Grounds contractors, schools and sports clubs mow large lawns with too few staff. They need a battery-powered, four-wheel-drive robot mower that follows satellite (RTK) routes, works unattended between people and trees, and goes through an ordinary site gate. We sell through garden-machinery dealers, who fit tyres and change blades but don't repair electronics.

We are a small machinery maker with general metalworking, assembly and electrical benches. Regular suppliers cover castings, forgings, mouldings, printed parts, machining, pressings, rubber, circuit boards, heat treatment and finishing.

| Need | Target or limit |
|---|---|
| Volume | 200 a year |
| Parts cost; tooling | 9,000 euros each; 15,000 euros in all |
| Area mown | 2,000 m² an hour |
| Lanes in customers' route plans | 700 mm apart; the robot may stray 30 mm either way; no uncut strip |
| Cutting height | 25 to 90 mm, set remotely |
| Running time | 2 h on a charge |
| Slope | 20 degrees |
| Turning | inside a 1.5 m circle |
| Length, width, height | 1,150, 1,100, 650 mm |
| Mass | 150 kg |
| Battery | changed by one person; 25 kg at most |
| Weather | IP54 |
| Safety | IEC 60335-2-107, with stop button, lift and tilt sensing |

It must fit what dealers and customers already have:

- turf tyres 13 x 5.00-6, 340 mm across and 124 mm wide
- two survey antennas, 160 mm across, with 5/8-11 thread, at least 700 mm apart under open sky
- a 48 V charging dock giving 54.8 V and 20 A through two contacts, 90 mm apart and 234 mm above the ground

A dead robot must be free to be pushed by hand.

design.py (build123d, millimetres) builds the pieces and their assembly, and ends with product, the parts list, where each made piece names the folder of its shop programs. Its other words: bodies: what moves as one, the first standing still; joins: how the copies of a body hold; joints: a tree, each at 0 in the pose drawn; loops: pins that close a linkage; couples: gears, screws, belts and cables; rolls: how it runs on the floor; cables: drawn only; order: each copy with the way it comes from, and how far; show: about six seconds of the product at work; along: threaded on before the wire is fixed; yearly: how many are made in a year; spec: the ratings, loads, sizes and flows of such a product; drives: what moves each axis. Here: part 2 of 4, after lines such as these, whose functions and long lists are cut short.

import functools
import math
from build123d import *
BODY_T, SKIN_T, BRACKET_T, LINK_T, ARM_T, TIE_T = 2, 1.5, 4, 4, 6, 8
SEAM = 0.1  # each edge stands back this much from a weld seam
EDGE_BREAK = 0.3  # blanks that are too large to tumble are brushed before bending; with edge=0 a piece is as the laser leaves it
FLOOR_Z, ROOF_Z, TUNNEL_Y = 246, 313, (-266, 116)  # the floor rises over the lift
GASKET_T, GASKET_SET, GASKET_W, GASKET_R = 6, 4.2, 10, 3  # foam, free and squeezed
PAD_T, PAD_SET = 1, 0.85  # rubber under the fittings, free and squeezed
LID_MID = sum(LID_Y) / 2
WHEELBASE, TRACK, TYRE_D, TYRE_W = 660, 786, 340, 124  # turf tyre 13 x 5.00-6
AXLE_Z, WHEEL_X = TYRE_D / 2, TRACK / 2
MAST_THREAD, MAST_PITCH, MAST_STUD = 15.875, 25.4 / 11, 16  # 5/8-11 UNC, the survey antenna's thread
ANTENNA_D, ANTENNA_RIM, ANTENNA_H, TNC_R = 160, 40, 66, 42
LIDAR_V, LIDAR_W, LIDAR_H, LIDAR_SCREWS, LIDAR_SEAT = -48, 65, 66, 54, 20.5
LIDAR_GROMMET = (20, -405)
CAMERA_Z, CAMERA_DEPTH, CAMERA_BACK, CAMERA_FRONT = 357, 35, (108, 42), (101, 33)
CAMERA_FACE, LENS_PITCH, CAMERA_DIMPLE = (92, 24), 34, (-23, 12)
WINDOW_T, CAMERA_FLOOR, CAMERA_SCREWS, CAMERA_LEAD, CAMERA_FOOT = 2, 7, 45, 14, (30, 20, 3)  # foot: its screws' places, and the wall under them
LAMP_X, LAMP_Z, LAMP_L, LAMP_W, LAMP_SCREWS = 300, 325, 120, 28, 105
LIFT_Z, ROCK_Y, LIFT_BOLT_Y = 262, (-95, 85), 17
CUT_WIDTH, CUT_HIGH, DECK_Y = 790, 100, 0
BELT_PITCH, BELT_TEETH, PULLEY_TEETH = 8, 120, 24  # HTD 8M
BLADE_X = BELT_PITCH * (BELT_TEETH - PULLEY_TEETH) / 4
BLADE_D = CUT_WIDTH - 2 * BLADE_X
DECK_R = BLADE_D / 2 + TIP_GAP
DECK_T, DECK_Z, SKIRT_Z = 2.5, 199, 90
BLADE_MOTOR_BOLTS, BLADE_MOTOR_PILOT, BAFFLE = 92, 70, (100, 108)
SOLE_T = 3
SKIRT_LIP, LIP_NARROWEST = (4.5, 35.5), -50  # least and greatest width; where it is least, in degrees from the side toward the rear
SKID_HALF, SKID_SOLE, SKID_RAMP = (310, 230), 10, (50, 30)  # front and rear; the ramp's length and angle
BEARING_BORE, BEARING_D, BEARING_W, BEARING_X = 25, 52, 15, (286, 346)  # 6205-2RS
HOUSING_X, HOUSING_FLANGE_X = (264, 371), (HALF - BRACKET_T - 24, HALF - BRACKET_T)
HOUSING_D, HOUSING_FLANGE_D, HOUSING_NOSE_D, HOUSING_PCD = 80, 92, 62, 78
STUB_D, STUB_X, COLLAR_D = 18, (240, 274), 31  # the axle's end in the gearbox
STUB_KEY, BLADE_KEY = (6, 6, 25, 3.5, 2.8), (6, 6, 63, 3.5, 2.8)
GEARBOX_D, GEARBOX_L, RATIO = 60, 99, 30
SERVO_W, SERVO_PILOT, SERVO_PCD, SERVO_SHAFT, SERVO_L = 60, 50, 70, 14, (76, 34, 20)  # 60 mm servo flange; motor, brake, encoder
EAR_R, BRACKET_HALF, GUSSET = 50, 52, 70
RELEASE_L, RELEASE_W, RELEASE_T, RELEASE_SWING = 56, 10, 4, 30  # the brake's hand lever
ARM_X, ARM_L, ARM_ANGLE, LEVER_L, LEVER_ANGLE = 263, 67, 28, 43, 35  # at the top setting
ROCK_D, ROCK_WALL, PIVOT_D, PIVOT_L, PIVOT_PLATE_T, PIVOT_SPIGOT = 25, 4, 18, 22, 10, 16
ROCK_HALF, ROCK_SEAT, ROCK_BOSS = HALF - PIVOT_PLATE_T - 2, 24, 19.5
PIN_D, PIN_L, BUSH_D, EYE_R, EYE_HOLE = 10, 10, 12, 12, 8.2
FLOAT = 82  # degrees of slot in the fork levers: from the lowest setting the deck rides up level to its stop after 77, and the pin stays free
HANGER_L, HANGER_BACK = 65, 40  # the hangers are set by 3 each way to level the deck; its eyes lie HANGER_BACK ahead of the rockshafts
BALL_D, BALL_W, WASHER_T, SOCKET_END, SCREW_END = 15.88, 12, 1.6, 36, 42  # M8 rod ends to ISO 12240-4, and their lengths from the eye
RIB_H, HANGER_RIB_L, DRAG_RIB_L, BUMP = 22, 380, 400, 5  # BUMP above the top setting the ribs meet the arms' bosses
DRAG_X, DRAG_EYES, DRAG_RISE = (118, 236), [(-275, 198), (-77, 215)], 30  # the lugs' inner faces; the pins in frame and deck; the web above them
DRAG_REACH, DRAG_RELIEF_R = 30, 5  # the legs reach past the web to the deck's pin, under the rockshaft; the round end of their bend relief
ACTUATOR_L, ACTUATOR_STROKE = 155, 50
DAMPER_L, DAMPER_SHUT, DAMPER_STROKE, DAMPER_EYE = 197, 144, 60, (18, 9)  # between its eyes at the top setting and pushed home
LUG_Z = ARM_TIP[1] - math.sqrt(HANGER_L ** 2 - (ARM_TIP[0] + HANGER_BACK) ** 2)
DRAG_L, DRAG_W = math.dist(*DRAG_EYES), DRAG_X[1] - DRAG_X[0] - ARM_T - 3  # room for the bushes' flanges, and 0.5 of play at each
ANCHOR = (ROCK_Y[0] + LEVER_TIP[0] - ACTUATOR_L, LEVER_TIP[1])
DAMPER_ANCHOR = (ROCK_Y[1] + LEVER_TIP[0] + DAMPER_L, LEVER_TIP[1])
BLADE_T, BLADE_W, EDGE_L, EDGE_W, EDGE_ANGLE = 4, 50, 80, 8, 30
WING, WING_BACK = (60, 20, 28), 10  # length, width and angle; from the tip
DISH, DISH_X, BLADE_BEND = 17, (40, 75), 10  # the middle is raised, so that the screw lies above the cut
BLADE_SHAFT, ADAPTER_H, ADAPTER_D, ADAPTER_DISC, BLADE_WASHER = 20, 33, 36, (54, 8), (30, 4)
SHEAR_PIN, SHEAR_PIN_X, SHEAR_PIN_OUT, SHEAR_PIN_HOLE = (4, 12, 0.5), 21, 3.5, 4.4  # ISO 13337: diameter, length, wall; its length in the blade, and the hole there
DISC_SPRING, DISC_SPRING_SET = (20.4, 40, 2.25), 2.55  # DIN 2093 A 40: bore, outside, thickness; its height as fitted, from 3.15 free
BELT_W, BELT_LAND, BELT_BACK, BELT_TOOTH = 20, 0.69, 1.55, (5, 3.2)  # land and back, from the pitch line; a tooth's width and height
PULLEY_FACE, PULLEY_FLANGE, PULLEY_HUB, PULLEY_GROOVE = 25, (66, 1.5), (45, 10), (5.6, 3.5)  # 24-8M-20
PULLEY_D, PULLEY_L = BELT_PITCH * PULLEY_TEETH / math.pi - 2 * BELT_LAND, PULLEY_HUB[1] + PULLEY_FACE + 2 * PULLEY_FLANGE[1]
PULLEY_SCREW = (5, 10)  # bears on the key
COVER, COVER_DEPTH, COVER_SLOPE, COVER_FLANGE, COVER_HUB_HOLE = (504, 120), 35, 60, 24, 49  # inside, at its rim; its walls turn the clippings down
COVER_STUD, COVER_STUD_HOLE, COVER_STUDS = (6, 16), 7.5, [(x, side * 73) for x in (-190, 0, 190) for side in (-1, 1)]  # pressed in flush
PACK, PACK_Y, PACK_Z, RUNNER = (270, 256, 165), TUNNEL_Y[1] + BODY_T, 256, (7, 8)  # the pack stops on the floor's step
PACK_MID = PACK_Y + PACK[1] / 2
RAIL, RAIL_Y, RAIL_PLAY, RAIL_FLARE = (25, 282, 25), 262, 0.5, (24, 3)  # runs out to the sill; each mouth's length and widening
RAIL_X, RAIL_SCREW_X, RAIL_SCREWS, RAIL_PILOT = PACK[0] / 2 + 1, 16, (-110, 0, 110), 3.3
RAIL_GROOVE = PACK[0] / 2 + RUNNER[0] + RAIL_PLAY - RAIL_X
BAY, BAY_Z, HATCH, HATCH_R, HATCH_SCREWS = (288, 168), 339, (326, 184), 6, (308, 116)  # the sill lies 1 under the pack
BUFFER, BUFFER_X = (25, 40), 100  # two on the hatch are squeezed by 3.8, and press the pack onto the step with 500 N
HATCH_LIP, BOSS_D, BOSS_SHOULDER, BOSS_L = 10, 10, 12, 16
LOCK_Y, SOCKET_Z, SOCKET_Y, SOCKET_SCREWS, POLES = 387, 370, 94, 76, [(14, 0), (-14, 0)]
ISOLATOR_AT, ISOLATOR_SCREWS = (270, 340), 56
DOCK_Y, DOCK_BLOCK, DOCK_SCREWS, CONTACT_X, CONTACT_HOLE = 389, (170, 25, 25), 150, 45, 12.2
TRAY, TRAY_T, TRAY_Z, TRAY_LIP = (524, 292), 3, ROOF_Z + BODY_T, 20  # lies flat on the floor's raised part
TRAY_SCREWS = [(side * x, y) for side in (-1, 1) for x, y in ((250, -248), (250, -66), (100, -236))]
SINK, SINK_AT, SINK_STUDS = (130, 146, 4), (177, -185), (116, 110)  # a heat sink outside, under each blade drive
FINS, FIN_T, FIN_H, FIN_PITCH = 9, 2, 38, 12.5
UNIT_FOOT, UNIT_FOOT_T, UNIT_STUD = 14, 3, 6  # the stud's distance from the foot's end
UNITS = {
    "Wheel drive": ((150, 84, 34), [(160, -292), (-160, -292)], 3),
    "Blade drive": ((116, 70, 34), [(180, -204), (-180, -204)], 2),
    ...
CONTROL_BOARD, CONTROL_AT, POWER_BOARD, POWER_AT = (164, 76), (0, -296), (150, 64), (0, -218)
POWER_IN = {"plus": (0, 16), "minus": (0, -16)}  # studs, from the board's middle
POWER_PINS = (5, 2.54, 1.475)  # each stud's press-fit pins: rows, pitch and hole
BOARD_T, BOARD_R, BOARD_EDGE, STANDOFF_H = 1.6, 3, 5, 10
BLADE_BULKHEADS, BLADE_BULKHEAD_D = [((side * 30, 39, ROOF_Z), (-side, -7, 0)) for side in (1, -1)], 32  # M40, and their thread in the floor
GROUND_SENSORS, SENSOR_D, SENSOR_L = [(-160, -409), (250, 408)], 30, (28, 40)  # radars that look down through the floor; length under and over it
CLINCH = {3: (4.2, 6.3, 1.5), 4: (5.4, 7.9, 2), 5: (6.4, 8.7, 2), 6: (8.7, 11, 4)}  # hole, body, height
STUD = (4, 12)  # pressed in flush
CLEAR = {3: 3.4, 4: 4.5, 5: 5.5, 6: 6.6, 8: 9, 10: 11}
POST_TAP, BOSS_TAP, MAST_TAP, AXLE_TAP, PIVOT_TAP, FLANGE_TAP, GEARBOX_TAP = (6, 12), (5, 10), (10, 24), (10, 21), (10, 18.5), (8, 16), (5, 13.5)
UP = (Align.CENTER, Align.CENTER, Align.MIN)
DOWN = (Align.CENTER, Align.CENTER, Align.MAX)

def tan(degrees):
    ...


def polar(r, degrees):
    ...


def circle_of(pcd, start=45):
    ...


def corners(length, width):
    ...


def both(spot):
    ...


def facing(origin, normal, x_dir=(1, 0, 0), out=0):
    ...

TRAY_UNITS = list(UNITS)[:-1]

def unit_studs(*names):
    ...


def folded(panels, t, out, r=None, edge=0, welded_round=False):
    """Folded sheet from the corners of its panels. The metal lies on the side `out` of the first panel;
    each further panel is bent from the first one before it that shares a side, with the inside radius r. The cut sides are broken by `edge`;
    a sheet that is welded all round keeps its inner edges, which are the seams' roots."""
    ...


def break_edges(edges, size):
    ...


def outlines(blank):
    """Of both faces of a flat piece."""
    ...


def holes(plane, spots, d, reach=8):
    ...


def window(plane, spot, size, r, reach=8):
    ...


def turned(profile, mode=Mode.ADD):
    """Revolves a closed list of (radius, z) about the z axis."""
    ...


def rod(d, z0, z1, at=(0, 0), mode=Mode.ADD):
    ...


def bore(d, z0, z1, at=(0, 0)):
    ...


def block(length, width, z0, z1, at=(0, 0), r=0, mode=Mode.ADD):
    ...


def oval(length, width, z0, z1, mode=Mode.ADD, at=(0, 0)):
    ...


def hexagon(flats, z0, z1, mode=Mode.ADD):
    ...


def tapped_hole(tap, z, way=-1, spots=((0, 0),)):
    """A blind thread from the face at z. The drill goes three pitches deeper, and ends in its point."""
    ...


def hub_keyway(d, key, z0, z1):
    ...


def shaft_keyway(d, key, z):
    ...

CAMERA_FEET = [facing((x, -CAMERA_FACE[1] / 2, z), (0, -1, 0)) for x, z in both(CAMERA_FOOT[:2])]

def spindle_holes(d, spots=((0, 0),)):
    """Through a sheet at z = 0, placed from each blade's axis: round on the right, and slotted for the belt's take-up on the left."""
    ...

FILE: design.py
def make_skirt_lip(edge=EDGE_BREAK):
    """Turns the skirt's edge inward under the blade. It is widest at the rear, where the deck meets kerbs, and narrow at the front quarter,
    where the blade comes out. The right one is turned over"""
    least, most = SKIRT_LIP
    with BuildPart() as lip:
        with BuildSketch():
            Circle(DECK_R - SEAM)
            with Locations(polar((most - least) / 2, LIP_NARROWEST)):
                Circle(DECK_R - (most + least) / 2, mode=Mode.SUBTRACT)
            Rectangle(2 * DECK_R, 3 * DECK_R, align=(Align.MAX, Align.CENTER), mode=Mode.SUBTRACT)
        extrude(amount=SOLE_T)
        break_edges(outlines(lip), edge)
    return lip.part


def skid(half, edge):
    """A sole that stiffens the skirt's lower edge, and a ramp that lifts the deck over roots and mounds; it points to +y"""
    outside = DECK_R + DECK_T
    heel, toe = math.sqrt(outside ** 2 - (half - BLADE_X) ** 2) - 1, outside + SKID_SOLE
    out, up = polar(*SKID_RAMP)
    fold = [(half, toe, 0), (-half, toe, 0)]
    with BuildPart() as part:
        folded([[(-half, heel, 0), (half, heel, 0), *fold], [*fold, (up - half, toe + out, up), (half - up, toe + out, up)]], DECK_T, (0, 0, 1), edge=edge)
        oval(2 * (BLADE_X + outside), 2 * outside, 0, DECK_T, Mode.SUBTRACT)
    return part.part


def make_front_skid(edge=EDGE_BREAK):
    return skid(SKID_HALF[0], edge)


def make_rear_skid(edge=EDGE_BREAK):
    return skid(SKID_HALF[1], edge)


CHAMBER_H = DECK_Z - DECK_T - SKIRT_Z - SOLE_T


def make_baffle():
    """Closes the corner between the two chambers"""
    (x, apex), height = BAFFLE, CHAMBER_H
    with BuildPart() as baffle:
        folded([[(0, apex, 0), (u, DECK_R, 0), (u, DECK_R, height), (0, apex, height)] for u in (x, -x)], BODY_T, (1, -1, 0))
    return baffle.part


def make_belt_cover(edge=EDGE_BREAK):
    """A pan that keeps grass and stones off the belt. Its floor is at z = 0; the pulleys' flanges overhang its two holes, which drain it"""
    (length, width), inset = COVER, COVER_DEPTH / tan(COVER_SLOPE)
    ways = [(-1, -1), (1, -1), (1, 1), (-1, 1)]
    floor = [(u * (length / 2 - inset), v * (width / 2 - inset), 0) for u, v in ways]
    rim = [Vector(u * length / 2, v * width / 2, COVER_DEPTH) for u, v in ways]
    walls = [[floor[k - 1], floor[k], rim[k], rim[k - 1]] for k in range(4)]
    flanges = [[rim[k - 1], rim[k], rim[k] + out, rim[k - 1] + out] for k in range(4) for out in [Vector(polar(COVER_FLANGE, 180 + 90 * k))]]
    with BuildPart() as cover:
        folded([floor, *walls, *flanges], BODY_T, (0, 0, -1), edge=edge)
        spindle_holes(COVER_HUB_HOLE)
        holes(Plane.XY.offset(COVER_DEPTH), COVER_STUDS, COVER_STUD_HOLE)
    return cover.part


def lug(height, width, d, r=EYE_R, shift=0):
    """Welded on along y = 0, with its eye at the given height."""
    with BuildPart() as part:
        with BuildSketch():
            with BuildLine():
                Polyline((r, height), (shift + width / 2, 3), (shift + width / 2, 0), (shift - width / 2, 0), (shift - width / 2, 3), (-r, height))
                RadiusArc((-r, height), (r, height), r)
            make_face()
        extrude(amount=ARM_T)
        bore(d, 0, ARM_T, (0, height))
    return part.part


RIB_EYES = [(y - HANGER_BACK - DECK_Y, LUG_Z - DECK_Z) for y in ROCK_Y]
DRAG_EYE = (DRAG_EYES[1][0] - DECK_Y, DRAG_EYES[1][1] - DECK_Z)


def rib(length, eyes, d, stops=()):
    """Stiffens the deck beside its motors, and is welded on along y = 0"""
    end, top = length / 2, LIFT_Z - ROCK_BOSS - BUMP - DECK_Z
    with BuildPart() as part:
        with BuildSketch():
            Polygon((-end, 0), (end, 0), (end, 6), (end - 30, RIB_H), (30 - end, RIB_H), (-end, 6), align=None)
            for x, y in eyes:
                Polygon((x - 2 * EYE_R, 0), (x + 2 * EYE_R, 0), (x + EYE_R, y), (x - EYE_R, y), align=None)
            with Locations(eyes):
                Circle(EYE_R)
            for x in stops:
                Polygon((x - 24, RIB_H), (x + 24, RIB_H), (x + 10, top), (x - 10, top), align=None)
        extrude(amount=ARM_T)
        holes(Plane.XY, eyes, d)
    return part.part


def make_hanger_rib():
    return rib(HANGER_RIB_L, RIB_EYES, EYE_HOLE, [y - DECK_Y for y in ROCK_Y])


def make_drag_rib():
    return rib(DRAG_RIB_L, [DRAG_EYE], PIN_D + 0.3)


def make_drag_ear():
    return lug(DRAG_EYE[1], 48, PIN_D + 0.3, shift=EYE_R - 24)


def make_drag_lug():
    """Welded under the floor, from the front cross member back over the axle; the eye is the origin"""
    y, z = DRAG_EYES[0]
    top, front, arch = FLOOR_Z - z, -WHEELBASE / 2 - BRACKET_HALF - BRACKET_T - y, AXLE_Z + HOUSING_FLANGE_D / 2 + 6 - z
    toe = polar(EYE_R, 222)
    with BuildPart() as part:
        with BuildSketch():
            with BuildLine():
                Polyline((EYE_R, 0), (TUNNEL_Y[0] - 4 - y, top), (front, top), (front, arch), (-3 * EYE_R, arch), toe)
                ThreePointArc(toe, (0, -EYE_R), (EYE_R, 0))
            make_face()
        extrude(amount=ARM_T)
        bore(PIN_D + 0.3, 0, ARM_T)
    return part.part


def make_actuator_lug():
    return lug(FLOOR_Z - ANCHOR[1], 70, 6.2, 9, 28)  # its long foot spreads the thrust into the floor


def make_damper_lug():
    return lug(FLOOR_Z - DAMPER_ANCHOR[1], 40, PIN_D + 0.3, 11, 10)


BLADE_TIP = round(math.sqrt((BLADE_D / 2) ** 2 - (BLADE_W / 2 + EDGE_W) ** 2), 1)
BLADE_EDGE = BLADE_W / 2 + EDGE_W - SEAM


def blade_blank():
    """A dished bar with a lifting wing behind each cutting edge. It turns clockwise from above, which tightens its screw"""
    half, fold, edge = BLADE_W / 2, BLADE_W / 2 - WING[1], -BLADE_W / 2 - EDGE_W
    out, up = polar(WING[1], WING[2])
    x0, x1 = BLADE_TIP - WING_BACK - WING[0], BLADE_TIP - WING_BACK
    top, foot = [[(x, y, z) for y in (-half, half)] for x, z in zip(DISH_X, (DISH, 0))]
    end = [*foot, (x0 - 38, half, 0), (x0, fold, 0), (x1, fold, 0), (BLADE_TIP, fold - 6, 0), (BLADE_TIP, edge, 0), (BLADE_TIP - EDGE_L, edge, 0), (BLADE_TIP - EDGE_L - 4, -half, 0)]
    arm = [top + foot[::-1], end, [end[3], end[4], (x1, fold + out, up), (x0, fold + out, up)]]
    other_top, *other_arm = [[(-x, -y, z) for x, y, z in panel] for panel in (top, *arm)]
    with BuildPart() as blank:
        folded([top + other_top, *arm, *other_arm], BLADE_T, (0, 0, 1), BLADE_BEND)
        holes(Plane.XY.offset(DISH), [(0, 0)], BLADE_SHAFT + 0.2)
        holes(Plane.XY.offset(DISH), both((SHEAR_PIN_X, 0)), SHEAR_PIN_HOLE)
    return blank.part


def make_blade():
    with BuildPart() as blade:
        add(blade_blank())
        for turn in (0, 180):
            with BuildSketch(Plane.YZ.offset(BLADE_TIP - EDGE_L - 10)) as wedge:
                Polygon((-BLADE_EDGE, 0), (6 / tan(EDGE_ANGLE) - BLADE_EDGE, 6), (-BLADE_EDGE - 1, 6), (-BLADE_EDGE - 1, 0), align=None)
            extrude(Rot(0, 0, turn) * wedge.sketch, amount=EDGE_L + 20, mode=Mode.SUBTRACT)
    return blade.part


def adapter_profile():
    """z = 0 lies on the blade."""
    disc, hub, r = ADAPTER_DISC[0] / 2, ADAPTER_D / 2, BLADE_SHAFT / 2
    outside = [(disc - 0.5, 0), (disc, 0.5), (disc, ADAPTER_DISC[1]), (hub + 3, ADAPTER_DISC[1] + 2), (hub, ADAPTER_DISC[1] + 5), (hub, ADAPTER_H - 1), (hub - 1, ADAPTER_H)]
    return outside, [(r, 0), (r, ADAPTER_H - 0.5), (r + 0.5, ADAPTER_H)]


def make_blade_adapter():
    outside, inside = adapter_profile()
    with BuildPart() as adapter:
        turned(outside + inside[::-1])
        hub_keyway(BLADE_SHAFT, BLADE_KEY, 0, ADAPTER_H)
        holes(Plane.XY, both((SHEAR_PIN_X, 0)), SHEAR_PIN[0], ADAPTER_H)  # right through, so that a shorn pin can be driven out
    return adapter.part


def make_blade_washer():
    """Is screwed home on the shaft's end, which sets the disc springs' force"""
    with BuildPart() as washer:
        rod(BLADE_WASHER[0], 0, BLADE_WASHER[1])
        bore(CLEAR[10], 0, BLADE_WASHER[1])
    return washer.part


# ---------------------------------------------------------------- Lift: two rockshafts, a tie rod, four hangers of rod ends, two drag links


def make_rockshaft():
    """A tube, reamed at both ends for its bushes."""
    seat, inner, floor = PIVOT_D / 2 + 1, ROCK_D / 2 - ROCK_WALL, ROCK_HALF - ROCK_SEAT
    end = [(seat, ROCK_HALF), (seat, floor), (seat - 0.25, floor), (inner, floor - (seat - 0.25 - inner) / tan(59))]
    with BuildPart() as shaft:
        rod(ROCK_D, -ROCK_HALF, ROCK_HALF)
        turned([(0, -ROCK_HALF), *((r, -z) for r, z in end), *end[::-1], (0, ROCK_HALF)], Mode.SUBTRACT)
    return shaft.part


def crank(length, d, slot=0):
    """A slot runs on from the eye for so many degrees round the shaft."""
    angle = math.degrees(math.acos((ROCK_BOSS - EYE_R) / length))
    eyes = [Vector(polar(length, turn)) for turn in (0, slot)]
    first, last = eyes[0] + polar(EYE_R, -angle), eyes[1] + polar(EYE_R, slot + angle)
    with BuildPart() as part:
        with BuildSketch():
            with BuildLine():
                ThreePointArc(polar(ROCK_BOSS, slot + angle), (-ROCK_BOSS, 0), polar(ROCK_BOSS, -angle))
                Line(polar(ROCK_BOSS, -angle), first)
                RadiusArc(first, (length + EYE_R, 0), -EYE_R)
                if slot:
                    CenterArc((0, 0), length + EYE_R, 0, slot)
                RadiusArc(polar(length + EYE_R, slot), last, -EYE_R)
                Line(last, polar(ROCK_BOSS, slot + angle))
            make_face()
            Circle(ROCK_D / 2 + 0.15, mode=Mode.SUBTRACT)
            if slot:
                SlotArc(Edge.make_circle(length, start_angle=0, end_angle=slot), d, mode=Mode.SUBTRACT)
            else:
                with Locations(eyes[0]):
                    Circle(d / 2, mode=Mode.SUBTRACT)
        extrude(amount=ARM_T)
    return part.part


def make_lift_arm():
    return crank(ARM_L, EYE_HOLE)


def make_tie_lever():
    return crank(LEVER_L, EYE_HOLE)


def make_fork_lever():
    """The deck's weight holds one end of the slot on the actuator's pin; the other end is never reached."""
    return crank(LEVER_L, 6.3, FLOAT)

def make_drag_link():
    """A wide channel that tows the deck from the front, and holds it sideways. Its legs are hollowed over the deck's edge"""
    inner, top, web_end, knee = DRAG_W / 2 - LINK_T, DRAG_RISE + LINK_T, DRAG_L - DRAG_REACH, (64, 4)
    relief = (web_end, DRAG_RISE - 2 * LINK_T)

    def strip(y0, z0, y1, z1):
        return [(-2 * EYE_R, y0, z0), (DRAG_L + 2 * EYE_R, y0, z0), (DRAG_L + 2 * EYE_R, y1, z1), (-2 * EYE_R, y1, z1)]

    with BuildPart() as link:
        folded([strip(DRAG_RISE, -inner, DRAG_RISE, inner), *(strip(DRAG_RISE, z, -2 * EYE_R, z) for z in (inner, -inner))], LINK_T, (0, 1, 0))
        with BuildSketch() as leg:
            with BuildLine():
                Polyline((DRAG_L, EYE_R), relief, (web_end, top + 1), (-EYE_R, top + 1), (-EYE_R, 0))
                RadiusArc((-EYE_R, 0), polar(EYE_R, 284), -EYE_R)
                Polyline(polar(EYE_R, 284), knee, (DRAG_L, -EYE_R))
                ThreePointArc((DRAG_L, -EYE_R), (DRAG_L + EYE_R, 0), (DRAG_L, EYE_R))
            make_face()
            fillet(leg.vertices().sort_by_distance(relief)[0], DRAG_RELIEF_R)
        extrude(amount=DRAG_W, both=True, mode=Mode.INTERSECT)
        window(facing((0, DRAG_RISE, 0), (0, 1, 0)), ((web_end - EYE_R) / 2, 0), (web_end - 40, DRAG_W - 42), 20)
        holes(Plane.XY, [(0, 0), (DRAG_L, 0)], BUSH_D, DRAG_W)
    return link.part


TIE_L = ROCK_Y[1] - ROCK_Y[0]


def make_tie_rod():
    with BuildPart() as part:
        oval(TIE_L + 2 * EYE_R - 2, 2 * EYE_R - 2, 0, TIE_T, at=(TIE_L / 2, 0))
        holes(Plane.XY, [(0, 0), (TIE_L, 0)], BUSH_D, 2 * TIE_T)
    return part.part


def make_pivot_plate():
    """x runs along the robot. The plate is the same on both sides."""
    with BuildPart() as plate:
        block(ROCK_Y[1] - ROCK_Y[0] + 44, 32, 0, PIVOT_PLATE_T, (sum(ROCK_Y) / 2, 0), 8)
        holes(Plane.XY, [(y, 0) for y in ROCK_Y], PIVOT_SPIGOT, 20)
        holes(Plane.XY, [(LIFT_BOLT_Y, 0)], 10, 20)  # M10
    return plate.part


def pivot_profile():
    r, spigot, end = PIVOT_D / 2 - 0.03, PIVOT_SPIGOT / 2 + 0.02, PIVOT_PLATE_T - 0.2
    return [(r - 1, -PIVOT_L), (r, 1 - PIVOT_L), (r, 0), (spigot, 0), (spigot, end - 0.5), (spigot - 0.5, end)]


def make_pivot_pin():
    profile = pivot_profile()
    with BuildPart() as pin:
        turned([(0, -PIVOT_L), *profile, (0, profile[-1][1])])
        tapped_hole(PIVOT_TAP, profile[-1][1])
    return pin.part


# ---------------------------------------------------------------- Battery bay, tray and boards


def rail_groove():
    """The groove's upper and lower flank as (y, z), each from front to back; both mouths are flared."""
    low, end, (mouth, wider) = PACK_Z - FLOOR_Z - BODY_T, RAIL[1] / 2, RAIL_FLARE
    return [[(-end, z + way * wider), (mouth - end, z), (end - mouth, z), (end, z + way * wider)] for z, way in ((low + RUNNER[1] + RAIL_PLAY, 1), (low, -1))]


def make_battery_rail():
    """Carries the pack's runner, guides it and holds it down; x = 0 faces the pack and z = 0 lies on the floor"""
    upper, lower = rail_groove()
    with BuildPart() as rail:
        block(*RAIL[:2], 0, RAIL[2], (RAIL[0] / 2, 0))
        with BuildSketch(Plane.YZ):
            Polygon(*lower, *upper[::-1], align=None)
        extrude(amount=RAIL_GROOVE, mode=Mode.SUBTRACT)
        holes(Plane.XY, [(RAIL_SCREW_X, y) for y in RAIL_SCREWS], RAIL_PILOT, RAIL[2])
    return rail.part


def make_lock_block():
    with BuildPart() as lock:
        block(40, 22, 0, ARM_T, r=3)
        oval(12, 7.5, 0, ARM_T, Mode.SUBTRACT)  # takes the pin wherever the pack lies between its rails
    return lock.part


def make_socket_bracket():
    """z = 0 lies on the floor's raised part; the socket sits on the face y = 0"""
    half, high = SOCKET_SCREWS / 2 + 14, SOCKET_Z - ROOF_Z - BODY_T
    with BuildPart() as bracket:
        folded([[(-half, 0, 0), (half, 0, 0), (half, 0, high + 22), (-half, 0, high + 22)], [(-half, 0, 0), (half, 0, 0), (half, -30, 0), (-half, -30, 0)]], BODY_T, (0, -1, 0))
        window(facing((0, 0, high), (0, 1, 0)), (0, 0), (56, 24), 3)
        holes(facing((0, 0, high), (0, 1, 0)), both((SOCKET_SCREWS / 2, 0)), CLINCH[5][0])
    return bracket.part


def make_hatch(edge=EDGE_BREAK):
    """Its lips keep it straight against the gasket, and are its grip"""
    face = [(x, y, BODY_T) for x, y in corners(*HATCH)]
    lips = [[face[k], face[k + 2], (*face[k + 2][:2], BODY_T + HATCH_LIP), (*face[k][:2], BODY_T + HATCH_LIP)] for k in (0, 1)]
    with BuildPart() as hatch:
        folded([[face[k] for k in (0, 2, 3, 1)], *lips], BODY_T, (0, 0, -1), edge=edge)
        holes(Plane.XY, corners(*HATCH_SCREWS), CLEAR[5])
        holes(Plane.XY, both((BUFFER_X, 0)), CLEAR[6])
    return hatch.part


def make_hatch_gasket():
    """Stuck to the hatch, so that the pack slides over a bare sill"""
    with BuildPart() as gasket:
        block(*HATCH, 0, GASKET_T, r=HATCH_R)
        window(Plane.XY, (0, 0), BAY, GASKET_R)
        holes(Plane.XY, corners(*HATCH_SCREWS), BOSS_D)
    return gasket.part


DOCK_CONTACTS = [facing((x, 0, -DOCK_BLOCK[2] / 2), (0, 1, 0)) for x in (CONTACT_X, -CONTACT_X)]


def make_dock_block():
    """Insulates the two charging contacts under the tail"""
    length, width, height = DOCK_BLOCK
    with BuildPart() as dock:
        block(length, width, -height, 0)
        holes(Plane.XY, both((DOCK_SCREWS / 2, 0)), CLEAR[5], height)
        for seat in DOCK_CONTACTS:
            holes(seat, [(0, 0)], CONTACT_HOLE, width)
    return dock.part


def board_screws(size, at=(0, 0)):
    return [(at[0] + u, at[1] + v) for u, v in corners(size[0] - 2 * BOARD_EDGE, size[1] - 2 * BOARD_EDGE)]


TRAY_STUDS = unit_studs(*TRAY_UNITS)
BOARD_SCREWS = board_screws(CONTROL_BOARD, CONTROL_AT) + board_screws(POWER_BOARD, POWER_AT)


def make_tray():
    """Carries the drives, and passes their heat through the floor to the sinks; z = 0 is its upper face"""
    base = [(x, LID_MID + y, 0) for x, y in corners(*TRAY)]
    lips = [[base[k], base[k + 2], (*base[k + 2][:2], TRAY_LIP), (*base[k][:2], TRAY_LIP)] for k in (0, 1)]
    with BuildPart() as tray:
        folded([[base[k] for k in (0, 2, 3, 1)], *lips], TRAY_T, (0, 0, -1), 4)
        holes(Plane.XY, TRAY_SCREWS, CLEAR[6])
        holes(Plane.XY, TRAY_STUDS, STUD[0])
        holes(Plane.XY, BOARD_SCREWS, 4.2)
    return tray.part


def sink_section():
    """Corners (x, z) of the extrusion; its back is z = 0."""
    half, base = SINK[0] / 2, -SINK[2]
    middles = [(k - (FINS - 1) / 2) * FIN_PITCH for k in range(FINS)]
    fins = [(x + u * FIN_T / 2, base - v * FIN_H) for x in middles for u, v in ((-1, 0), (-1, 1), (1, 1), (1, 0))]
    return [(-half, 0), (-half, base), *fins, (half, base), (half, 0)]


def make_heat_sink():
    """Its fins run the way of travel, in the open air over the deck"""
    with BuildPart() as sink:
        with BuildSketch(Plane.XZ):
            Polygon(*sink_section(), align=None)
        extrude(amount=SINK[1] / 2, both=True)
        holes(Plane.XY, corners(*SINK_STUDS), CLEAR[4])
    return sink.part


def board(size):
    with BuildPart() as part:
        block(*size, 0, BOARD_T, r=BOARD_R)
        holes(Plane.XY, board_screws(size), 3.2)
    return part.part


def make_control_board():
    return board(CONTROL_BOARD)


def make_power_board():
    with BuildPart() as part:
        add(board(POWER_BOARD))
        count, pitch, d = POWER_PINS
        with Locations(*POWER_IN.values()):
            with GridLocations(pitch, pitch, count, count):
                Hole(d / 2)
    return part.part


# ---------------------------------------------------------------- Bought fittings; each stands on its seat at z = 0


def make_antenna_base():
    r = ANTENNA_D / 2
    with BuildPart() as base:
        with BuildSketch(Plane.XZ):
            with BuildLine():
                Polyline((0, ANTENNA_RIM - 3), (0, 0), (18, 0), (24, 2), (52, 21))
                ThreePointArc((52, 21), (68, 27.5), (r - 2, ANTENNA_RIM - 3))
                Line((r - 2, ANTENNA_RIM - 3), (0, ANTENNA_RIM - 3))
            make_face()
        revolve(axis=Axis.Z)
        bore(MAST_THREAD, 0, MAST_STUD + 3)
        rod(14, 4, 24, (TNC_R, 0))  # TNC socket
    return base.part


def make_antenna_bumper():
    with BuildPart() as bumper:
        rod(ANTENNA_D, ANTENNA_RIM - 3, ANTENNA_RIM + 2)
        fillet(bumper.edges().filter_by(GeomType.CIRCLE), 1.5)
    return bumper.part


def make_antenna_dome():
    r, z = ANTENNA_D / 2 - 2, ANTENNA_RIM + 2
    with BuildPart() as dome:
        with BuildSketch(Plane.XZ):
            with BuildLine():
                Polyline((0, ANTENNA_H), (0, z), (r, z), (r - 4, z + 5))
                TangentArc((0, ANTENNA_H), (r - 4, z + 5), tangent=(1, 0))
            make_face()
        revolve(axis=Axis.Z)
    return dome.part


def make_antenna_plug():
    with BuildPart() as plug:
        turned([(0, 4), (7, 4), (7, -6), (5, -9), (3.5, -24), (0, -24)])
        hexagon(15, -1, 4)
    return plug.part


def make_lidar_base():
    with BuildPart() as base:
        block(LIDAR_W, LIDAR_W, 0, 22, r=5)
        rod(LIDAR_W - 3, 22, 28)
        rod(LIDAR_W - 7, 28, 33)
        chamfer(base.edges().filter_by(GeomType.CIRCLE).filter_by_position(Axis.Z, 28, 33).filter_by(lambda edge: edge.center(CenterOf.MASS).Z > 32 or edge.radius > LIDAR_W / 2 - 2), 0.8)
        for spot in corners(LIDAR_SCREWS, LIDAR_SCREWS):
            bore(6.5, LIDAR_SEAT, 22, spot)
            bore(CLEAR[3], 0, LIDAR_SEAT, spot)
        with Locations((0, -LIDAR_W / 2, 11)):
            Box(38, 1, 13, mode=Mode.SUBTRACT)
        with Locations((LIDAR_W / 2, 0, 5), (-LIDAR_W / 2, 0, 5)):
            Box(2, 48, 6, mode=Mode.SUBTRACT)
        holes(Plane.YZ.offset(LIDAR_W / 2), [(-9, 15)], 2, 2)  # breather
        with Locations(facing((LIDAR_GROMMET[0], LIDAR_W / 2, 15), (0, 1, 0))):
            Cylinder(4, 10, align=UP)  # lead's outlet
    return base.part


def make_lidar_dome():
    r = LIDAR_W / 2 - 5
    with BuildPart() as dome:
        with BuildSketch(Plane.XZ):
            with BuildLine():
                Polyline((12, LIDAR_H), (0, LIDAR_H), (0, 33), (r + 0.6, 33), (r + 0.6, 36), (r, 37), (r, 42))
                TangentArc((r, 42), (12, LIDAR_H), tangent=(0, 1))
            make_face()
        revolve(axis=Axis.Z)
        bore(22, LIDAR_H - 0.4, LIDAR_H)  # the crown's rim
        bore(6, LIDAR_H - 0.8, LIDAR_H)
    return dome.part


def make_camera():
    """Stereo camera with a colour eye in the middle."""
    with BuildPart() as camera:
        oval(*CAMERA_FACE, CAMERA_FLOOR, CAMERA_DEPTH - WINDOW_T)
        for foot in CAMERA_FEET:
            holes(foot, [(0, 0)], 3, 7)
    return camera.part


def make_camera_window():
    with BuildPart() as face:
        oval(*CAMERA_FACE, 0, WINDOW_T)
        holes(Plane.XY, both((LENS_PITCH, 0)), 19)
        holes(Plane.XY, [(0, 0)], 13)
    return face.part


def lens(d):
    with BuildPart() as part:
        turned([(0, 0), (d / 2, 0), (d / 2, 1.6), (d / 2 - 1.5, 1.6), (d / 2 - 2.5, 0.6), (d / 4, 0.6), (d / 6, 1.4), (0, 1.7)])
    return part.part


def make_lamp_base():
    with BuildPart() as base:
        oval(LAMP_L, LAMP_W, PAD_SET, 6)
        chamfer(base.edges().group_by(Axis.Z)[-1], 1)
        oval(LAMP_SCREWS - 10, LAMP_W - 5, 4, 6, Mode.SUBTRACT)
        holes(Plane.XY, both((LAMP_SCREWS / 2, 0)), CLEAR[4])
    return base.part


def pad(length, width, r, screws, d, opening):
    """The flat gasket that comes with a fitting."""
    with BuildPart() as part:
        block(length, width, 0, PAD_T, r=r)
        holes(Plane.XY, both((screws / 2, 0)), d)
        holes(Plane.XY, [(0, 0)], opening)
    return part.part


def make_lamp_lens():
    with BuildPart() as cover:
        oval(LAMP_SCREWS - 10, LAMP_W - 5, 4, 13)
        fillet(cover.edges().group_by(Axis.Z)[-1], 4)
        with Locations((0, 0, 15)):
            with GridLocations(13, 0, 6, 1):
                Sphere(3.5, mode=Mode.SUBTRACT)  # one optic over each diode
    return cover.part


def make_puck():
    with BuildPart() as puck:
        turned([(0, 0), (25, 0), (25, 13), (24, 15), (14, 17), (0, 17.5)])
        rod(12, -12, 0)
    return puck.part


def make_hole_plug():
    with BuildPart() as plug:
        turned([(0, 2.2), (5, 1.8), (8.5, 0.7), (8.5, 0), (6.5, 0), (6.5, -BODY_T), (7.2, -BODY_T), (5.8, -7), (5, -7), (5.2, 0), (0, 0)])
    return plug.part


def grommet(hole, cable, t, rim):
    r = hole / 2
    with BuildPart() as part:
        turned([(cable / 2, 0.5), (max(r - 3, cable / 2 + 0.3), 0.5), (r - 1, rim), (r + rim - 0.5, rim), (r + rim, 0), (r, 0), (r, -t), (r + 0.8, -t),
                (r - 0.8, -t - 3), (cable / 2, -t - 3)])
    return part.part


def panel_body(d, collar, height, depth):
    """A threaded barrel with a collar, for a round hole."""
    with BuildPart() as body:
        rod(collar, 0, height)
        chamfer(body.edges().group_by(Axis.Z)[-1], min(0.8, height / 3))
        rod(d, -depth, 0)
    return body.part


def panel_nut(d, flats, height=4):
    with BuildPart() as nut:
        hexagon(flats, -height, 0)
        bore(d, -height, 0)
    return nut.part


def make_stop_body():
    with BuildPart() as body:
        add(panel_body(16, 24, 8, 34))
        rod(27, 0, 1.5)
    return body.part


def make_stop_head():
    with BuildPart() as head:
        rod(30, 18, 26)
        fillet(head.edges().filter_by(GeomType.CIRCLE), 3)
        turned([(0, 8), (11, 8), (11.5, 10), (11.5, 13), (10.5, 15), (10.5, 18), (0, 18)])
    return head.part


def make_start_button():
    with BuildPart() as button:
        add(panel_body(16, 23, 3, 28))
        rod(20, 3, 13)
        fillet(button.edges().group_by(Axis.Z)[-1], 3)
    return button.part


def make_service_port():
    with BuildPart() as port:
        block(18, 28, 0, 3, r=2)  # flap
        rod(12, -18, 0)
    return port.part


def make_vent():
    with BuildPart() as vent:
        hexagon(17, 0, 3)
        turned([(0, 3), (7.5, 3), (7.5, 11), (6.5, 12), (4, 12), (4, 14), (0, 14)])
        rod(12, -9, 0)
    return vent.part


def make_speaker():
    with BuildPart() as speaker:
        turned([(0, -5), (12, -5), (22, -1), (22, 0), (25, 0), (25, -2), (19.5, -8), (12.5, -8), (12.5, -16), (0, -16)])
    return speaker.part



GEARBOX_X = (HOUSING_X[0] - GEARBOX_L, HOUSING_X[0])
SERVO_X = [GEARBOX_X[0] - sum(SERVO_L[:k]) for k in range(4)]  # flange, and the ends of motor, brake and encoder
RELEASE_X, RELEASE_RING = SERVO_X[1] - 18, (40, 52)
CLAMP_SEAT = facing((11.5, -4, GEARBOX_X[0] + 12), (0, -1, 0))


def make_gearbox_case():
    z0, z1 = GEARBOX_X
    with BuildPart() as case:
        block(SERVO_W, SERVO_W, z0, z0 + 20, r=4)
        rod(GEARBOX_D, z0, z1)
        rod(HOUSING_D, z1 - 8, z1)
        rod(BEARING_D - 0.04, z1, z1 + 4)
        turned([(GEARBOX_D / 2 - 0.6, 224), (GEARBOX_D, 224), (GEARBOX_D, 225), (GEARBOX_D / 2 - 0.6, 225)], Mode.SUBTRACT)  # joint of the two stages
        bore(SERVO_PILOT, z0, z0 + 4)
        bore(26.4, z0, z1 + 4)
        bore(40, z0, z0 + 24)
        bore(41, z0 + 36, z0 + 51)
        bore(46, z0 + 50.8, z1 - 22)
        with Locations(CLAMP_SEAT):
            Cylinder(4, SERVO_W, align=UP, mode=Mode.SUBTRACT)  # for the clamp screw and its key
        bore(30.4, z1 - 22, z1 + 4)
        for spot in circle_of(SERVO_PCD, 0):
            bore(CLEAR[5], z1 - 8, z1, spot)
        for spot in circle_of(SERVO_PCD):
            bore(5, z0, z0 + 14, spot)
    return case.part


def make_gearbox_input():
    z0 = GEARBOX_X[0]
    with BuildPart() as sun:
        rod(26, z0 + 6, z0 + 36.2)
        rod(34, z0 + 6, z0 + 20)  # clamping collar
        rod(40, z0 + 36.2, z0 + 50.6)  # first stage
        rod(12, z0 + 50.6, z0 + 64)  # sun of the second
        bore(SERVO_SHAFT, z0, z0 + 32)
        block(20, 1.5, z0, z0 + 30, (10, 0), mode=Mode.SUBTRACT)  # slit
        with Locations(CLAMP_SEAT):
            Cylinder(3.75, 20, align=UP, mode=Mode.SUBTRACT)
            Cylinder(CLEAR[4] / 2, 4, align=DOWN, mode=Mode.SUBTRACT)
            Cylinder(2, 24, align=DOWN, mode=Mode.SUBTRACT)
    return sun.part


def make_clamp_plug():
    with BuildPart() as plug:
        rod(8, -6, 0)
        rod(11, 0, 1.2)
    return plug.part


def make_gearbox_output():
    z0, z1 = GEARBOX_X
    with BuildPart() as carrier:
        rod(45, z0 + 51, z1 - 22.2)
        rod(30, z1 - 22.2, z1 + 6)
        bore(12.4, z0 + 51, z0 + 64.2)
        bore(STUB_D, STUB_X[0] - 2, z1 + 6)
        hub_keyway(STUB_D, STUB_KEY, STUB_X[0] - 2, z1 + 6)
    return carrier.part


def make_servo_stator():
    flange, end = SERVO_X[:2]
    with BuildPart() as stator:
        block(SERVO_W, SERVO_W, flange - 7, flange, r=4)
        block(SERVO_W, SERVO_W, end, flange - 7)
        for spot in corners(SERVO_W, SERVO_W):
            block(21, 21, end, flange - 7, spot, 5, Mode.SUBTRACT)  # room for the screws
        rod(SERVO_PILOT - 0.04, flange, flange + 3)
        with Locations((0, SERVO_W / 2, end + 16)):
            Box(18, 18, 22, align=(Align.CENTER, Align.MIN, Align.CENTER))  # plug for phases, brake and encoder, turned up out of harm's way
        bore(33, end + 10, flange - 14)
        bore(SERVO_SHAFT + 0.3, end, flange + 3)
        for spot in circle_of(SERVO_PCD):
            bore(CLEAR[5], flange - 7, flange, spot)
    return stator.part


def make_servo_brake():
    with BuildPart() as brake:
        rod(SERVO_W - 2, SERVO_X[2], SERVO_X[1])
        bore(SERVO_SHAFT + 0.3, SERVO_X[2], SERVO_X[1])
        bore(44, SERVO_X[1] - 9, SERVO_X[1] - 4)
        bore(RELEASE_RING[1] + 0.1, RELEASE_X - 0.1, RELEASE_X + RELEASE_T + 0.1)
        with BuildSketch(Plane.XY.offset(RELEASE_X - 0.1)):  # the lever's gate
            with PolarLocations(0, 3, -RELEASE_SWING / 2, RELEASE_SWING, endpoint=True):
                Rectangle(RELEASE_L, RELEASE_W, align=(Align.MIN, Align.CENTER))
        extrude(amount=RELEASE_T + 0.2, mode=Mode.SUBTRACT)
    return brake.part


def make_brake_lever():
    """Its ring rides up ramps and holds the brake's armature off; it latches at both ends."""
    with BuildPart() as lever:
        rod(RELEASE_RING[1], 0, RELEASE_T)
        block(RELEASE_L, RELEASE_W, 0, RELEASE_T, (RELEASE_L / 2, 0), 4)
        block(18, RELEASE_W, -5, RELEASE_T + 5, (RELEASE_L - 9, 0), 4)  # grip
        bore(RELEASE_RING[0], 0, RELEASE_T)
    return lever.part


def make_servo_encoder():
    with BuildPart() as encoder:
        rod(SERVO_W - 4, SERVO_X[3], SERVO_X[2])
        fillet(encoder.edges().group_by(Axis.Z)[0], 4)
        bore(30, SERVO_X[2] - 10, SERVO_X[2])
    return encoder.part


def make_servo_rotor():
    flange, end, brake, _ = SERVO_X
    with BuildPart() as rotor:
        rod(SERVO_SHAFT, brake - 4, flange + 30)
        rod(32, end + 10.2, flange - 14.2)  # magnets
        rod(42, end - 8.8, end - 4.2)  # brake disc
        rod(24, brake - 7, brake - 4)  # encoder's magnet
    return rotor.part


BLADE_SEAT = CUT_HIGH + DISH + BLADE_T - DECK_Z  # the blade's upper face, below the deck's
PULLEY_Z = BLADE_SEAT + ADAPTER_H
SHAFT_SHOULDER = PULLEY_Z + PULLEY_L  # the springs press blade, adapter and pulley against it
SHAFT_END, BLADE_KEY_Z = BLADE_SEAT - BLADE_T - 2 * DISC_SPRING_SET, (BLADE_SEAT + SHAFT_SHOULDER) / 2
BELT_Z = SHAFT_SHOULDER - PULLEY_FLANGE[1] - PULLEY_FACE / 2
PULLEY_SCREW_SEAT = facing((PULLEY_HUB[0] / 2, 0, PULLEY_HUB[1] / 2), (1, 0, 0), (0, 1, 0))
BLADE_OUTLET = facing((-53, 0, 79), (-1, 0, 0), (0, 1, 0))
ELBOW_THREAD, ELBOW_KNEE, ELBOW_LEG, ELBOW_RISE = (16, 8), 14, 24, 25  # M16 x 1.5 and its length; the leg points forward, and rises by so many degrees
CORE_D = 3
LOOP_APEX = (75, -76, 296)  # each motor's lead lies in a half turn ahead of its elbow and its plug


def make_blade_motor():
    with BuildPart() as motor:
        block(BLADE_MOTOR_BOLTS + 20, BLADE_MOTOR_BOLTS + 20, 0, 14, r=10)
        turned([(0, -5), (BLADE_MOTOR_PILOT / 2 - 1, -5), (BLADE_MOTOR_PILOT / 2, -4), (BLADE_MOTOR_PILOT / 2, 14), (51, 14), (51, 90), (44, 98), (0, 98)])
        with Locations((0, 0, 24)):
            with PolarLocations(52, 20, 9):
                Box(5, 3, 46, align=UP)  # fins
        with Locations(BLADE_OUTLET):
            Cylinder(11, 9, align=DOWN)
            Cylinder(ELBOW_THREAD[0] / 2, ELBOW_THREAD[1] + 2, align=DOWN, mode=Mode.SUBTRACT)
        bore(62, 20, 80)
        bore(30.3, -5, 90)
        for spot in corners(BLADE_MOTOR_BOLTS, BLADE_MOTOR_BOLTS):
            bore(8, 0, 14, spot)
    return motor.part


def make_blade_elbow():
    """Cable gland on the motor's outlet; its leg swivels, is locked by the hexagon, and points to +x."""
    leg = facing((0, 0, ELBOW_KNEE), (1, 0, 0), (0, 1, 0))
    with BuildPart() as elbow:
        rod(ELBOW_THREAD[0], -ELBOW_THREAD[1], 0)
        chamfer(elbow.edges().group_by(Axis.Z)[0], 0.8)
        hexagon(19, 0, 4)
        rod(15, 4, ELBOW_KNEE + 7.5)
        fillet(elbow.edges().group_by(Axis.Z)[-1], 4)
        with Locations(leg):
            Cylinder(7, ELBOW_LEG, align=UP)
        with BuildSketch(leg.offset(ELBOW_LEG - 12)):  # cap nut
            RegularPolygon(17 / 2, 6, major_radius=False)
        extrude(amount=10)
        bore(10.5, -ELBOW_THREAD[1], ELBOW_KNEE + 5)
        with Locations(leg):
            Cylinder(5, ELBOW_LEG, align=UP, mode=Mode.SUBTRACT)
    return elbow.part


def make_blade_rotor():
    with BuildPart() as rotor:
        rod(BLADE_SHAFT - 0.02, SHAFT_END, SHAFT_SHOULDER)
        chamfer(rotor.edges().group_by(Axis.Z)[0], 0.5)
        rod(30, SHAFT_SHOULDER, 88)
        rod(60, 20.2, 79.8)
        bore(10, SHAFT_END, SHAFT_END + 30)
        shaft_keyway(BLADE_SHAFT, BLADE_KEY, BLADE_KEY_Z)
    return rotor.part


def make_timing_pulley():
    """Its hub stands on z = 0. One groove lies in line with the keyway, so that six teeth make the blades' right angle."""
    (hub_d, hub_l), (flange_d, flange_t), (width, depth) = PULLEY_HUB, PULLEY_FLANGE, PULLEY_GROOVE
    with BuildPart() as pulley:
        with BuildSketch(Plane.XY.offset(hub_l + flange_t)):
            Circle(PULLEY_D / 2)
            with PolarLocations(PULLEY_D / 2, PULLEY_TEETH):
                SlotOverall(2 * depth, width, mode=Mode.SUBTRACT)
        extrude(amount=PULLEY_FACE)
        for z in (hub_l, PULLEY_L - flange_t):
            rod(flange_d, z, z + flange_t)
        rod(hub_d, 0, hub_l)
        turned([(0, 0), (BLADE_SHAFT / 2 + 0.5, 0), (BLADE_SHAFT / 2, 0.5), (BLADE_SHAFT / 2, PULLEY_L - 0.5), (BLADE_SHAFT / 2 + 0.5, PULLEY_L), (0, PULLEY_L)], Mode.SUBTRACT)
        hub_keyway(BLADE_SHAFT, BLADE_KEY, 0, PULLEY_L)
        holes(PULLEY_SCREW_SEAT, [(0, 0)], PULLEY_SCREW[0], PULLEY_SCREW[1])
    return pulley.part


def make_timing_belt():
    """As it lies on both pulleys, with its middle at the origin."""
    width, height = BELT_TOOTH
    run = [Pos(k * BELT_PITCH - BLADE_X, PULLEY_D / 2) * Rot(0, 0, 90) for k in range((BELT_TEETH - PULLEY_TEETH) // 2)]
    wrap = [Pos(BLADE_X, 0) * Rot(0, 0, 90 - 360 * k / PULLEY_TEETH) * Pos(PULLEY_D / 2, 0) for k in range(PULLEY_TEETH // 2)]
    with BuildSketch() as inside:
        SlotCenterToCenter(2 * BLADE_X, PULLEY_D)
        with Locations([Rot(0, 0, turn) * tooth for turn in (0, 180) for tooth in run + wrap]):
            SlotOverall(2 * height, width, mode=Mode.SUBTRACT)
    with BuildPart() as belt:
        with BuildSketch():
            SlotCenterToCenter(2 * BLADE_X, PULLEY_D + 2 * (BELT_LAND + BELT_BACK))
            add(inside.sketch, mode=Mode.SUBTRACT)
        extrude(amount=BELT_W / 2, both=True)
    return belt.part


def make_blade_disc_spring():
    """As fitted; its outer edge stands on z = 0."""
    inner, outer, t = DISC_SPRING
    with BuildPart() as spring:
        turned([(outer / 2, 0), (outer / 2, t), (inner / 2, DISC_SPRING_SET), (inner / 2, DISC_SPRING_SET - t)])
    return spring.part


def rod_end(head, shank, length):
    """The eye lies round the z axis, and the shank points to +x."""
    with BuildPart() as part:
        rod(head, -4.5, 4.5)
        with BuildSketch(Plane.YZ.offset(head / 2 - 2)):
            Circle(shank / 2)
        extrude(amount=length - head / 2 + 2)
        Sphere(BALL_D / 2 + 0.015, mode=Mode.SUBTRACT)
    return part.part


def make_upper_rod_end():
    with BuildPart() as part:
        add(rod_end(22, 12.5, SOCKET_END))
        with BuildSketch(Plane.YZ.offset(SOCKET_END)):
            RegularPolygon(7, 6, major_radius=False)
        extrude(amount=-5)
        holes(Plane.YZ.offset(SOCKET_END), [(0, 0)], 8, 16)
    return part.part


def make_rod_end_ball():
    with BuildPart() as ball:
        Sphere(BALL_D / 2)
        Box(BALL_D + 1, BALL_D + 1, BALL_W, mode=Mode.INTERSECT)
        bore(8.02, -BALL_W, BALL_W)
    return ball.part


def make_actuator_case():
    """The rear pin is the origin, along y; the rod points to +z and the motor lies at -x."""
    with BuildPart() as case:
        with BuildSketch(Plane.XY.offset(14)):
            with Locations((-19, 0)):
                SlotCenterToCenter(38, 44)
        extrude(amount=30)
        fillet(case.edges().filter_by(Plane.XY), 2.5)
        block(20, 20, 0, 14)
        with Locations(Plane.XZ):
            Cylinder(10, 20)
        holes(Plane.XZ, [(0, 0)], 6.4, 20)
        rod(33, 44, ACTUATOR_L - 31)
        rod(36, ACTUATOR_L - 31, ACTUATOR_L - 17)  # wiper
        rod(34, 44, 102, (-38, 0))  # motor
        bore(20.3, 42, ACTUATOR_L)
    return case.part


def make_actuator_rod():
    with BuildPart() as ram:
        rod(20, 42.2, ACTUATOR_L + 10)
        chamfer(ram.edges().group_by(Axis.Z)[-1], 2)
        holes(Plane.XZ, [(0, ACTUATOR_L)], 6.4, 20)
    return ram.part


def damper_eye(z):
    with Locations(Plane.XZ.location * Pos(0, z)):
        Cylinder(DAMPER_EYE[0] / 2, DAMPER_EYE[1])
        Cylinder(PIN_D / 2 + 0.02, DAMPER_EYE[1], mode=Mode.SUBTRACT)


def make_damper_tube():
    """Its eye is the origin, with the pin along y; the rod points to +z."""
    with BuildPart() as tube:
        rod(19, 24, DAMPER_SHUT - 22)
        chamfer(tube.edges().filter_by(GeomType.CIRCLE), 1.5)
        rod(8, 6, 24)
        damper_eye(0)
        bore(16, 30, 38 + DAMPER_STROKE)
        bore(8.1, 30, DAMPER_SHUT)
    return tube.part


def make_damper_rod():
    piston = 30 + DAMPER_L - DAMPER_SHUT
    with BuildPart() as ram:
        rod(15.9, piston, piston + 8)
        rod(8, piston, DAMPER_L - 6)
        damper_eye(DAMPER_L)
    return ram.part

def make_pack():
    """Stands on z = 0 and slides in toward -y."""
    width, length, height = PACK
    end, grip = length / 2 - 8, (height / 2 - 6, height / 2 + 6)
    with BuildPart() as pack:
        block(width, length, 0, height, r=8)
        with BuildSketch() as runners:  # their noses are tapered
            Polygon((0, -end), (width / 2, -end), (width / 2 + RUNNER[0], 30 - end), (width / 2 + RUNNER[0], end), (0, end), align=None)
            mirror(about=Plane.YZ)
        extrude(runners.sketch, amount=RUNNER[1], dir=(0, 0, 1))
        block(50, 24, SOCKET_Z - PACK_Z - 9, SOCKET_Z - PACK_Z + 9, (0, -length / 2))  # plug
        chamfer(pack.faces().sort_by(Axis.Y)[0].edges(), 2)
        holes(facing((0, -length / 2 - 12, SOCKET_Z - PACK_Z), (0, 1, 0)), POLES, 8, 11)
        block(44, 48, 0, 17, (0, length / 2), 4)  # lug for the locking pin
        bore(12, 0, 17, (0, LOCK_Y - PACK_MID))
        block(130, 50, *grip, (0, length / 2), 10)  # handle, level with the centre of mass
        block(106, 17, *grip, (0, length / 2 + 8.5), 3, Mode.SUBTRACT)
    return pack.part


def make_pack_socket():
    depth = PACK_Y - SOCKET_Y - 2
    with BuildPart() as socket:
        block(SOCKET_SCREWS + 14, 34, 0, 4, r=4)
        block(60, 28, 4, depth, r=3)
        block(54, 22, -16, 0, r=3)
        block(50.4, 18.4, depth - 12, depth, mode=Mode.SUBTRACT)
        chamfer(socket.faces().sort_by(Axis.Z)[-1].inner_wires()[0].edges(), 2)  # with the plug's chamfer it catches 4 each way
        for spot in POLES:
            bore(10, -16, depth, spot)
        holes(Plane.XY, both((SOCKET_SCREWS / 2, 0)), CLEAR[5])
    return socket.part


def make_socket_pole():
    with BuildPart() as pole:
        turned([(0, -18), (5, -18), (5, 9), (4, 9), (4, 19), (3, 20), (0, 20)])
    return pole.part


def make_buffer_plate():
    with BuildPart() as plate:
        rod(BUFFER[0], 0, 2)
        rod(10, 2, 8)
        bore(6, 0, 8)
    return plate.part


def make_buffer_rubber():
    with BuildPart() as rubber:
        rod(BUFFER[0], 2, BUFFER[1])
        bore(10, 2, 8)
    return rubber.part


def make_locking_pin():
    with BuildPart() as pin:
        turned([(0, -23), (2.5, -23), (2.98, -22), (2.98, -17), (6, -17), (6, 0), (5, 0), (5, 14), (8, 22), (12, 26), (12, 30), (9, 32), (0, 32)])
        hexagon(14, 0, 6)
    return pin.part


def make_isolator():
    with BuildPart() as switch:
        block(ISOLATOR_SCREWS + 14, 52, 0, 4, r=6)
        rod(44, 4, 14)
        block(12, 44, 14, 28, r=4)  # handle
        rod(40, -24, 0)
        for spot in both((11, 0)):
            rod(8, -38, -24, spot)
        holes(Plane.XY, both((ISOLATOR_SCREWS / 2, 0)), CLEAR[5])
    return switch.part


def make_dock_contact():
    seat = DOCK_BLOCK[1] / 2
    with BuildPart() as contact:
        turned([(0, -seat - 8), (6, -seat - 8), (6, seat), (8, seat), (8, seat + 2), (4, seat + 2), (4, seat + 22), (8, seat + 22), (8, seat + 24), (0, seat + 26)])
    return contact.part


def unit(name, fins=0, studs=0):
    """A cased unit with a foot at each end, and its sockets or studs on top."""
    (length, width, height), _, plugs = UNITS[name]
    case = length - 2 * UNIT_FOOT
    with BuildPart() as part:
        block(length, width, 0, UNIT_FOOT_T, r=3)
        block(case, width, UNIT_FOOT_T, height - 6, r=3)
        holes(Plane.XY, both((length / 2 - UNIT_STUD, 0)), CLEAR[4])
        with Locations((0, 0, height - 6)):
            if fins:
                with GridLocations((case - 8) / (fins - 1), 0, fins, 1):
                    Box(2, width - 36, 6, align=UP)
            if plugs:
                with GridLocations(case / plugs, width - 16, plugs, 2):
                    Box(case / plugs - 6, 11, 6, align=UP)
            if studs:
                with GridLocations(length - 46, 0, studs, 1):
                    Cylinder(5, 6, align=UP)
    return part.part


def make_gland():
    with BuildPart() as gland:
        hexagon(25, 0, 6.5)
        turned([(0, 6.5), (10.5, 6.5), (10.5, 10), (12.5, 10), (12.5, 21), (9, 27), (0, 27)])
        rod(20, -9, 0)
        bore(11, -9, 27)
    return gland.part


def make_bulkhead_socket():
    """M23 motor socket."""
    with BuildPart() as body:
        rod(20, -9, 0)
        hexagon(27, 0, 4)
        rod(23, 4, 16)
    return body.part


PLUG_OUTLET, BLADE_PLUG_OUTLET = (30, 0, 28), (42, 0, 38)


def make_bulkhead_plug():
    with BuildPart() as body:
        rod(27, 5, 19)  # coupling nut
        rod(22, 19, 39)
        with Locations(facing(PLUG_OUTLET, (-1, 0, 0), (0, 1, 0))):
            Cylinder(8, PLUG_OUTLET[0], align=UP)
        bore(23, 5, 16)
    return body.part


def make_blade_socket():
    """M40 motor socket."""
    with BuildPart() as body:
        rod(BLADE_BULKHEAD_D, -10, 0)
        hexagon(41, 0, 5)
        rod(40, 5, 20)
    return body.part


def make_blade_plug():
    with BuildPart() as body:
        rod(46, 6, 25)  # coupling nut
        rod(36, 25, 52)
        with Locations(facing(BLADE_PLUG_OUTLET, (-1, 0, 0), (0, 1, 0))):
            Cylinder(11, BLADE_PLUG_OUTLET[0], align=UP)
        bore(40, 6, 20)
    return body.part


def make_ground_sensor():
    """A hood keeps clippings and splashes off its lens."""
    r, (under, over) = SENSOR_D / 2, SENSOR_L
    with BuildPart() as sensor:
        turned([(0, -over), (r - 1, -over), (r, 1 - over), (r, 0), (r + 3, 0), (r + 3, under), (r + 1.5, under), (r - 2, under - 14), (r / 2, under - 9.5), (0, under - 8)])
    return sensor.part


# ---------------------------------------------------------------- Standard parts


@functools.cache
def cap_screw(d, length):
    head, socket = {3: (5.5, 2.5), 4: (7, 3), 5: (8.5, 4), 6: (10, 5), 8: (13, 6), 10: (16, 8)}[d]
    with BuildPart() as screw:
        turned([(0, -length), (d / 2, -length), (d / 2, 0), (head / 2, 0), (head / 2, 0.9 * d), (head / 2 - 0.1 * d, d), (0, d)])
        hexagon(socket, 0.45 * d, d, Mode.SUBTRACT)
    return screw.part


@functools.cache
def button_screw(d, length):
    head, k, socket = {3: (5.7, 1.65, 2), 4: (7.6, 2.2, 2.5), 5: (9.5, 2.75, 3), 6: (10.5, 3.3, 4), 8: (14, 4.4, 5), 10: (17.5, 5.5, 6)}[d]
    with BuildPart() as screw:
        turned([(0, -length), (d / 2, -length), (d / 2, 0), (head / 2, 0), (head / 2, 0.15 * k), (0.45 * head, 0.4 * k), (0.36 * head, 0.72 * k), (0.22 * head, k), (0, k)])
        hexagon(socket, 0.4 * k, k, Mode.SUBTRACT)
    return screw.part


def ring(inner, outer, height):
    with BuildPart() as part:
        rod(outer, 0, height)
        bore(inner, 0, height)
    return part.part


@functools.cache
def hex_nut(d, height, collar=0):
    """A lock nut's collar holds its nylon ring."""
    flats = {3: 5.5, 4: 7, 6: 10, 8: 13}[d]
    with BuildPart() as nut:
        hexagon(flats, 0, height)
        if collar:
            turned([(0, height), (0.47 * flats, height), (0.4 * flats, height + collar), (0, height + collar)])
        bore(d, 0, height + collar)
    return nut.part


def plain_pin(d, length, lead=0):
    with BuildPart() as part:
        rod(d, 0, length)
        if lead:
            chamfer(part.edges().filter_by(GeomType.CIRCLE), lead)
    return part.part


@functools.cache
def clinch_nut(d):
    hole, body, height = CLINCH[d]
    with BuildPart() as nut:
        turned([(d / 2, -0.9), (hole / 2, -0.9), (hole / 2, 0), (body / 2, 0), (body / 2, height), (d / 2, height)])
    return nut.part


def bearing_ring(outer):
    """The outer ring carries the balls and both seals, which run in the inner ring's groove."""
    r, big, w = BEARING_BORE / 2, BEARING_D / 2, BEARING_W
    half = [(16, 0.3 * w), (17.05, 0.3 * w), (17.05, 0.4), (22, 0.4), (22, 0), (big - 1, 0), (big, 1)] if outer else [(r, 1), (r + 1, 0), (16.95, 0), (16.95, 0.29 * w), (15.9, 0.29 * w)]
    with BuildPart() as part:
        turned(half + [(radius, w - z) for radius, z in half[::-1]])
    return part.part


def make_blade_screw():
    with BuildPart() as screw:
        rod(10, -30, 0)
        hexagon(16, 0, 6.4)
    return screw.part


def make_shear_pin():
    """As driven in; its slot lies in the line of the load."""
    d, length, wall = SHEAR_PIN
    with BuildPart() as pin:
        add(plain_pin(d, length, 0.6 * wall))
        bore(d - 2 * wall, 0, length)
        block(wall, d, 0, length, (0, d / 2), mode=Mode.SUBTRACT)
    return pin.part


def make_pulley_screw():
    d, length = PULLEY_SCREW
    with BuildPart() as screw:
        turned([(0, -length), (d / 2 - 0.6, -length), (d / 2, 0.6 - length), (d / 2, 0), (0, 0)])
        hexagon(d / 2, -4, 0, Mode.SUBTRACT)
    return screw.part


def make_cover_nut():
    with BuildPart() as nut:
        add(hex_nut(6, 6.5, 2.6))
        turned([(3, 0), (7.1, 0), (7.1, 1.1), (5, 2), (3, 2)])  # flange
    return nut.part


def tapping_screw(d, length):
    with BuildPart() as screw:
        turned([(0, -length), (d / 2, 1.5 - length), (d / 2, 0), (0.94 * d, 0), (0.94 * d, 0.45 * d), (0.6 * d, 0.83 * d), (0, 0.83 * d)])
    return screw.part


def key(size):
    with BuildPart() as part:
        oval(size[2], size[0], 0, size[1])
    return part.part


def flanged_bush(inner, outer, flange, length):
    with BuildPart() as bush:
        turned([(inner / 2, 1 - length), (outer / 2 - 0.3, 1 - length), (outer / 2, 1.8 - length), (outer / 2, 0), (flange / 2, 0), (flange / 2, 1), (inner / 2, 1)])
    return bush.part


def make_shoulder_screw():
    """ISO 7379; the shoulder is 1 longer than its bush."""
    r = PIN_D / 2 - 0.02
    with BuildPart() as screw:
        turned([(0, -13), (4, -13), (4, -2.8), (3.1, -2.8), (3.1, 0), (r, 0), (r, PIN_L), (8, PIN_L), (8, PIN_L + 7), (0, PIN_L + 7)])
        hexagon(5, PIN_L + 2.5, PIN_L + 7, Mode.SUBTRACT)
    return screw.part
